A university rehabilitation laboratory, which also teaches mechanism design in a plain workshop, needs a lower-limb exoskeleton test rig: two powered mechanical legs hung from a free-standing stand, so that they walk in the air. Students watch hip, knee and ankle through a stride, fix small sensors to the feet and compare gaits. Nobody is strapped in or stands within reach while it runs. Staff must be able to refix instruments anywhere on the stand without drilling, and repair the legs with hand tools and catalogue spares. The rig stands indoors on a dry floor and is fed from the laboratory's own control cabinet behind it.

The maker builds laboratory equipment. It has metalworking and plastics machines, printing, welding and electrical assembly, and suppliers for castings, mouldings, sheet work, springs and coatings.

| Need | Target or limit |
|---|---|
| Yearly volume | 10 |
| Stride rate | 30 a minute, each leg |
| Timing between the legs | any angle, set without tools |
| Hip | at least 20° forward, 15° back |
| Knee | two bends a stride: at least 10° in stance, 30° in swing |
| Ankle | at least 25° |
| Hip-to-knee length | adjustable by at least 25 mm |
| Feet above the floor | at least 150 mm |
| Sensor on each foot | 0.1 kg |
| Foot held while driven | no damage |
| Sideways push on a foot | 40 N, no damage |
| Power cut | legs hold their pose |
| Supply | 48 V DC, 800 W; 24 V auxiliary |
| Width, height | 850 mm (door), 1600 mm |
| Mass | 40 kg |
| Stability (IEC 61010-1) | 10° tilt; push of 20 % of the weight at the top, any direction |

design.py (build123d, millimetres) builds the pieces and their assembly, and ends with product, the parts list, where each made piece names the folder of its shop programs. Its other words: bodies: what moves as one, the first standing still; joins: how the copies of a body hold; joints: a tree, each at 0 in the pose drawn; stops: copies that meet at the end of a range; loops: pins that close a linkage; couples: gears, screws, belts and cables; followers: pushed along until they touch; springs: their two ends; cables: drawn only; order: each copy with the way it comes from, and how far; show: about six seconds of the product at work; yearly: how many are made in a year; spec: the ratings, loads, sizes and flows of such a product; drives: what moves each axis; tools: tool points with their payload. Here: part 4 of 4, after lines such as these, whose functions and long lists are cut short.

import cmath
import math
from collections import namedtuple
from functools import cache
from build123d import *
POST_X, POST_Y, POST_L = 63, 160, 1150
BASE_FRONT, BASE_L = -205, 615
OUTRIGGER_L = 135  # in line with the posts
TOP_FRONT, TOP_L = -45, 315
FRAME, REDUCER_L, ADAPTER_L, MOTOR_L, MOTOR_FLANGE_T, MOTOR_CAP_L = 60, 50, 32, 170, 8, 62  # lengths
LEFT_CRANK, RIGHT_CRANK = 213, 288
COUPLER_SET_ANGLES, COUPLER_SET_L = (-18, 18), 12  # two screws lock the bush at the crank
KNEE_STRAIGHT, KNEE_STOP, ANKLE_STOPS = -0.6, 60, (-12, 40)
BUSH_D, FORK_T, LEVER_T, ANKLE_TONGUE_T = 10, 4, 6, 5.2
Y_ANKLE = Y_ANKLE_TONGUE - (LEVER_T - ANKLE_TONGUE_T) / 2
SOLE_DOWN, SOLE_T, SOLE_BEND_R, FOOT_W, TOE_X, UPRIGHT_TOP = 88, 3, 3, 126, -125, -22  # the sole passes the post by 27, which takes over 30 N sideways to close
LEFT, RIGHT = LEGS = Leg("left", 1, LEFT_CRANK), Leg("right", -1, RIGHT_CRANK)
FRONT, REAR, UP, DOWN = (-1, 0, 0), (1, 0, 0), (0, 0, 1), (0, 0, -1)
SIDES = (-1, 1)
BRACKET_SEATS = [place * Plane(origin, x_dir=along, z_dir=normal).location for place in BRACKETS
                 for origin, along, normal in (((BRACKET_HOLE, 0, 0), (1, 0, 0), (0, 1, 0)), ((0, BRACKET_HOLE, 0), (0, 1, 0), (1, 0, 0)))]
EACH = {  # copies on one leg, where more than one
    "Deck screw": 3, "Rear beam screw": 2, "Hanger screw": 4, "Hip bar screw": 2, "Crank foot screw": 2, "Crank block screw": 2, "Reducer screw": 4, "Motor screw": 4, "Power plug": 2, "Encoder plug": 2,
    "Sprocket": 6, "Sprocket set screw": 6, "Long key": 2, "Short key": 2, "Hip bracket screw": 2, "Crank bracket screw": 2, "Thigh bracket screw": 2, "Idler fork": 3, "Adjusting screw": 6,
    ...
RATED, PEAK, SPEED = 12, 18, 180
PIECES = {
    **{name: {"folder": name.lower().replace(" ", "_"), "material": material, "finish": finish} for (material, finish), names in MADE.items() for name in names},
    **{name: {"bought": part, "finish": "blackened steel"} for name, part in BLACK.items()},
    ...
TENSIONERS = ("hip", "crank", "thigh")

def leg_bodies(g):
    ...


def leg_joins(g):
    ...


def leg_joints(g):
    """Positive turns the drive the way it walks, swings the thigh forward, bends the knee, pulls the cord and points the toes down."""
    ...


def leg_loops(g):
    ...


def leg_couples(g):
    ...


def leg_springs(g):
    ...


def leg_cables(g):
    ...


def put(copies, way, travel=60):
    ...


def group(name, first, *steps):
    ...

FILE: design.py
def stand_order():
    each = EACH["Bracket screw"]
    nuts = lambda g, *picks: [f"Slot nut-{each * (g.side < 0) + k + 1}" for k in picks]
    slide = lambda names, way, travel: [put(name, way, travel) for name in names]
    leave = [UP, FRONT, REAR, DOWN, DOWN, FRONT, FRONT]

    def brackets(*picks):
        steps = []
        for g in LEGS:
            for k in picks:
                seats = [BRACKET_SEATS[each * (g.side < 0) + 2 * k + j] for j in (0, 1)]
                normals = [(seat * Pos(0, 0, 1)).position - seat.position for seat in seats]
                steps += [put(g.copy("Corner bracket", k), normals[0] + normals[1]), *[{"put": [g.copy("Bracket screw", 2 * k + j)], "path": [list(normals[j] * 20), list(normals[j] * 20 + normals[1 - j] * 20), list(Vector(leave[k]) * 60)]} for j in (0, 1)]]
        return steps
    steps = [{"put": ["Cross rail-1"]}]
    for g, s in zip(LEGS, SIDES):
        steps += [*slide(nuts(g, 1), (0, s, 0), 120), put(g.copy("Base rail"), FRONT), *slide(nuts(g, 0, 4, 2), FRONT, BASE_L + 20),
                  put(g.copy("Post"), UP), *slide(nuts(g, 3, 5, 7, 11, 13), UP, POST_L + 20),
                  put(g.copy("Outrigger"), (0, s, 0)), *slide(nuts(g, 12), (0, s, 0), OUTRIGGER_L + 20)]
    steps += brackets(0, 1, 2, 6)
    for g, s in zip(LEGS, SIDES):
        steps += [put(g.copy("Top rail"), UP), *slide(nuts(g, 8, 6), REAR, TOP_L), *slide([f"Slot nut-{2 * each + (g.side < 0) + k + 1}" for k in (0, 2)], REAR, TOP_L)]
    steps += [group("middle rail", "Middle rail-1", *[put(nuts(g, 10), (0, s, 0)) for g, s in zip(LEGS, SIDES)]), put("@middle rail", UP), put("Cross rail-2", REAR),
              *[put(nuts(g, 9), (0, s, 0), 120) for g, s in zip(LEGS, SIDES)], *brackets(3, 4, 5)]
    return steps + [put("Packing-1", UP), put(["Packing washer-1", "Packing washer-2"], UP), put(["Packing screw-1", "Packing screw-2"], UP),
                    put(["Riser-1", "Riser-2"], UP), put("Rear beam-1", UP), put(["Riser screw-1", "Riser screw-2"], UP, 100)]


def bearing(g, name, k=0):
    return [g.copy(f"{name} inner ring", k), g.copy(f"{name} outer ring", k)]


def pelvis_order(g):
    c, all_of, h, n = g.copy, g.copies, g.handed, lambda name: f"{g.name} {name}"
    out, inside, on_key = (0, -g.side, 0), (0, g.side, 0), g.way(g.crank, 90)
    return [
        put(h("hanger"), out), put(all_of("Rear beam screw"), out), group(n("side beam"), h("side beam"), put(all_of("Block dowel", 8, 9), inside)), put("@" + n("side beam"), UP),
        put(all_of("Hanger screw"), inside, 25), put(c("Side beam screw"), UP, 100),
        group(n("hip plate"), h("hip plate"), put(bearing(g, "Hip", 0), out)), put("@" + n("hip plate"), inside, 25),
        put(c("Cheek"), out), put(c("Cheek screw"), out), put(h("hip bracket"), out), put(all_of("Hip bracket screw"), out, 90),
        put(c("Crank bracket"), out), put(all_of("Crank bracket screw"), out),
        group(n("crank shaft"), c("Crank shaft"), put(bearing(g, "Main", 0), inside), put(c("Short key"), on_key, 15), put(c("Sprocket", 4), out), put(c("Sprocket set screw", 4), on_key, 25),
              put(bearing(g, "Shaft", 0), out)),
        group(n("crank block"), c("Crank block"), put(all_of("Block dowel", 4, 5), DOWN), put(c("Crank foot"), DOWN), put(all_of("Crank block screw"), DOWN), put(all_of("Block dowel", 6, 7), inside)),
        put("@" + n("crank shaft"), out, 100), put("@" + n("crank block"), out, 80), put(all_of("Crank foot screw"), inside, 25),
        put(c("Shaft spacer", 2), out, 25), put(c("Crank shaft washer"), out, 25), put(c("Crank shaft screw"), out, 25),
        put(c("Shaft spacer"), inside, 25), put(c("Crank key"), inside, 25),
        group(n("crank"), c("Crank"), put(c("Crank pin"), out)), put("@" + n("crank"), inside, 25), put(c("Crank set screw"), on_key, 15),
    ]


def leg_order(g):
    c, all_of, h, n = g.copy, g.copies, g.handed, lambda name: f"{g.name} {name}"
    out, inside = (0, -g.side, 0), (0, g.side, 0)

    def tensioner(k):
        ahead, behind = g.way(g.tensioners[k][1], 0), g.way(g.tensioners[k][1], 180)
        nuts = lambda j: all_of("Adjusting nut", 6 * k + j, 6 * k + 3 + j)
        name = n(TENSIONERS[k] + " tensioner")
        return [
            group(name + " wheel", c("Idler", k), put(bearing(g, "Idler", k), out), put(c("Idler spacer", 2 * k), inside), put(c("Idler spacer", 2 * k + 1), out)),
            group(name, c("Idler fork", k), put(all_of("Adjusting screw", 2 * k, 2 * k + 1), ahead), put(nuts(0), behind), put(nuts(1), behind), put(f"@{name} wheel", ahead),
                  put(c("Idler screw", k), out), put(c("Idler nut", k), inside)),
            {"put": ["@" + name], "path": [[20 * v for v in ahead], [60 * v for v in out]]}, put(nuts(2), behind, 22),
        ]

    def fork(name, *between):
        """A fork is stacked round its tongue: the inner plate, what lies between, the outer plate. Each plate comes with its bush or bearing."""
        pressed = lambda j: put(c("Knee bush", j), (out, inside)[j]) if name == "knee" else put(bearing(g, "Fork", j), (inside, out)[j])
        plate = lambda j, way: [group(n(f"{name} plate {j + 1}"), c(f"{name.title()} plate", j), pressed(j)), put("@" + n(f"{name} plate {j + 1}"), way)]
        return [*plate(0, inside), *between, *plate(1, out)]

    def pivot(name, k, *inner):
        return [group(n(f"{name} pin"), c(f"{name.title()} pin"), put(c(f"{name.title()} arbor"), inside, 120), put(h(f"{name} spring"), inside, 120)), put("@" + n(f"{name} pin"), out, 120),
                *inner, *[put(c(part, k), inside, 25) for part in ("Pivot collar", "Pivot washer", "Pivot nut")]]

    def keyed(link, key):
        return put(key, g.way(link, 90), 15)

    def wheels(link, *picks):
        return [step for k in picks for step in (put(c("Sprocket", k), out), put(c("Sprocket set screw", k), g.way(link, 90), 25))]

    return [
        group(n("drive"), [c("Reducer case"), c("Reducer input"), c("Reducer output")], put([c("Motor case"), c("Motor rotor")], inside), put(all_of("Motor screw"), inside, MOTOR_L + 20),
              put(c("Hub screw"), UP), keyed(g.drive, c("Long key"))),
        {"put": ["@" + n("drive")], "path": [[45 * v for v in inside], [0, 0, 100]]}, put(all_of("Reducer screw"), out), *wheels(g.drive, 0, 1),
        group(n("cord eye"), c("Cord pulley"), put(bearing(g, "Eye"), out)),
        group(n("knee pulley"), c("Cord pulley", 1), put(bearing(g, "Pivot"), out)),
        group(n("cam"), c("Cam shaft"), put(c("Cam dowel"), inside), put(c("Cam"), inside), put(all_of("Cam screw"), inside), put(c("Eye spacer"), inside), put("@" + n("cord eye"), inside),
              put(c("Eye screw"), inside), put(c("Eye nut"), out)),
        group(n("bridge"), c("Cam bridge"), put(bearing(g, "Shaft", 1), inside)),
        group(n("hip shaft"), c("Hip shaft"), keyed(g.hip_shaft, c("Long key", 1)), *wheels(g.hip_shaft, 2, 3), put(bearing(g, "Hip", 1), out)),
        group(n("shank"), c("Shank bar"), put(c("Pivot bush"), inside), *fork("ankle", put([c("Foot packer"), c("Heel lever")], out), put(h("foot plate"), out)),
              put(all_of("Foot screw") + all_of("Lever screw"), out), put(all_of("Foot nut", 0, 1) + all_of("Lever nut"), inside),
              *pivot("ankle", 1), put(c("Spring keeper"), out), put(c("Keeper screw"), out), put(c("Foot nut", 2), inside)),
        group(n("leg"), c("Upper thigh bar"), put(c("Thigh hub"), out), put(bearing(g, "Main", 1), inside), put(c("Hip sleeve"), out), put(bearing(g, "Main", 2), out),
              put(c("Coupler pin"), inside), put(c("Coupler pin washer"), out), put(c("Coupler pin screw"), out), put(c("Thigh bracket"), out), put(all_of("Thigh bracket screw"), out),
              put(c("Lower thigh bar"), out), put(c("Knee sleeve"), inside), put(all_of("Thigh screw"), out), put(c("Thigh clamp"), out), put(all_of("Clamp screw") + all_of("Ear screw"), inside),
              put(c("Cuff screw"), out), put(c("Cuff nut"), inside),
              put(bearing(g, "Cam"), out), put("@" + n("cam"), inside, 80), put(c("Cam spacer"), out), keyed(g.cam, c("Short key", 1)), *wheels(g.cam, 5),
              put(all_of("Bridge post"), out), put("@" + n("bridge"), out), put(all_of("Bridge screw"), out), *tensioner(2),
              *fork("knee", put("@" + n("shank"), out, 150), put(c("Follower arm"), out)),
              put(all_of("Knee plate screw"), out), put(all_of("Knee plate nut"), inside), put(c("Knee centre washer"), out), put(c("Knee centre screw"), out),
              *pivot("knee", 0, put(c("Knee spacer"), inside), put("@" + n("knee pulley"), inside)),
              put(c("Roller washer"), out), put(c("Roller bolt"), out), put(c("Roller spacer"), inside), put([c("Roller inner ring"), c("Roller")], inside), put(c("Shim"), inside), put(c("Roller nut"), inside),
              put("@" + n("hip shaft"), out, 100), put(c("Shaft spacer", 1), inside)),
        put("@" + n("leg"), out, 120), put(c("Hip shaft washer"), inside, 25), put(c("Hip shaft screw"), inside, 25),
        group(n("hip block"), h("hip block"), put(all_of("Block dowel", 0, 1), REAR), put(c("Hip bar"), REAR), put(c("Hip block screw"), REAR), put(all_of("Block dowel", 2, 3), inside)),
        {"put": ["@" + n("hip block")], "path": [[12 * v for v in out], [0, 0, -30], [80 * v for v in out]]}, put(all_of("Hip bar screw"), inside, 25),
        group(n("coupler"), c("Coupler"), put(all_of("Coupler bush"), out),
              *[put(screw, g.way(g.coupler, angle)) for screw, angle in zip(all_of("Coupler set screw"), COUPLER_SET_ANGLES)]),
        put("@" + n("coupler"), inside, 20),
        put(all_of("Coupler washer"), inside, 15), put(all_of("Coupler screw"), inside, 15), *tensioner(0), *tensioner(1),
        *[{"put": [h(f"{name} chain")], "in_place": "threaded"} for name in TENSIONERS],
        put(c("Post nut"), g.way(g.shank, 180), 30), put(c("Spring post"), out), put(c("Post nut", 1), inside),
        put(c("Heel pin"), out), *[put(c(name), inside, 30) for name in ("Spring anchor", "Heel spring", "Heel washer", "Heel lock nut")], put(c("Cord clamp"), REAR, 30), put(c("Cord ferrule"), inside, 30),
        put(all_of("Power plug") + all_of("Encoder plug"), UP),
    ]


AHEAD = 180 - (RIGHT_CRANK - LEFT_CRANK)
SHOW = [{"move": {"left drive": AHEAD}, "seconds": 1}, {"move": {"left drive": AHEAD + 720, "right drive": 720}, "seconds": 5, "steady": True}]

product = {
    "name": "Lower-limb exoskeleton test rig",
    "yearly": 10,
    "pieces": PIECES,
    "bodies": {"frame": ["Post-1"], **leg_bodies(LEFT), **leg_bodies(RIGHT)},
    "joins": [join for g in LEGS for join in leg_joins(g)],
    "joints": [joint for g in LEGS for joint in leg_joints(g)],
    "loops": [loop for g in LEGS for loop in leg_loops(g)],
    "couples": [couple for g in LEGS for couple in leg_couples(g)],
    "followers": [{"joint": f"{g.name} knee", "between": [g.copy("Roller"), g.copy("Cam")], "toward": -1} for g in LEGS],
    "stops": [{"joint": f"{g.name} {joint}", "at": round(limit - now, 1), "between": [g.copy(a), g.copy(b)]} for g in LEGS for joint, limit, now, a, b in (
        ("knee", KNEE_STRAIGHT, g.knee_angle, "Follower arm", "Lower thigh bar"), ("knee", KNEE_STOP, g.knee_angle, "Follower arm", "Lower thigh bar"),
        ("ankle", ANKLE_STOPS[0], g.ankle_angle, "Foot packer", "Shank bar"), ("ankle", ANKLE_STOPS[1], g.ankle_angle, "Heel lever", "Shank bar"))],
    "springs": [spring for g in LEGS for spring in leg_springs(g)],
    # The control cabinet stands apart and is left out. Its rails and what they feed:
    #   48 V, 20 A, from a fused and earthed mains supply with braking resistor: two servo drives, 10 A each and 15 A at most, each behind
    #     a 16 A fuse; each reaches its motor's three phases and its case through the power cable (4 x 2.5 mm2). No mains comes to the rig.
    #   24 V, 2 A, fused: the brake output of each drive, 0.35 A, through a pair (2 x 0.5 mm2) in the same cable; and the controller.
    #   5 V, 0.2 A, from each drive: its absolute encoder, through the shielded encoder cable (3 pairs).
    #   The two-channel stop button on the cabinet ramps both drives down in 0.3 s; a timed safety relay then opens their torque-off inputs and the brake outputs.
    # Chains, cranks and cams run open: the rig is worked from the cabinet, with nobody within reach.
    "cables": [cable for g in LEGS for cable in leg_cables(g)],
    "drives": [{"joint": f"{g.name} drive", "by": [g.copy("Motor case"), g.copy("Motor rotor")], "rated": RATED, "peak": PEAK, "speed": SPEED, "brake": True} for g in LEGS],
    "tools": [{"on": g.handed("foot plate"), "at": g.point(g.foot, Y_ANKLE + LEVER_T - FOOT_W / 2, (TOE_X / 2, SOLE_T - SOLE_DOWN)), "payload_kg": 0.1} for g in LEGS],
    "order": [*stand_order(), *pelvis_order(LEFT), *pelvis_order(RIGHT),
              group("deck", "Deck-1", *[put(g.copy("Motor plate"), (0, -g.side, 0)) for g in LEGS]), put("@deck", UP), put([name for g in LEGS for name in g.copies("Deck screw")], UP),
              *leg_order(LEFT), *leg_order(RIGHT)],
    "show": SHOW,
    "spec": {"grams": 34700, "volts": 48, "watts": 800},
}
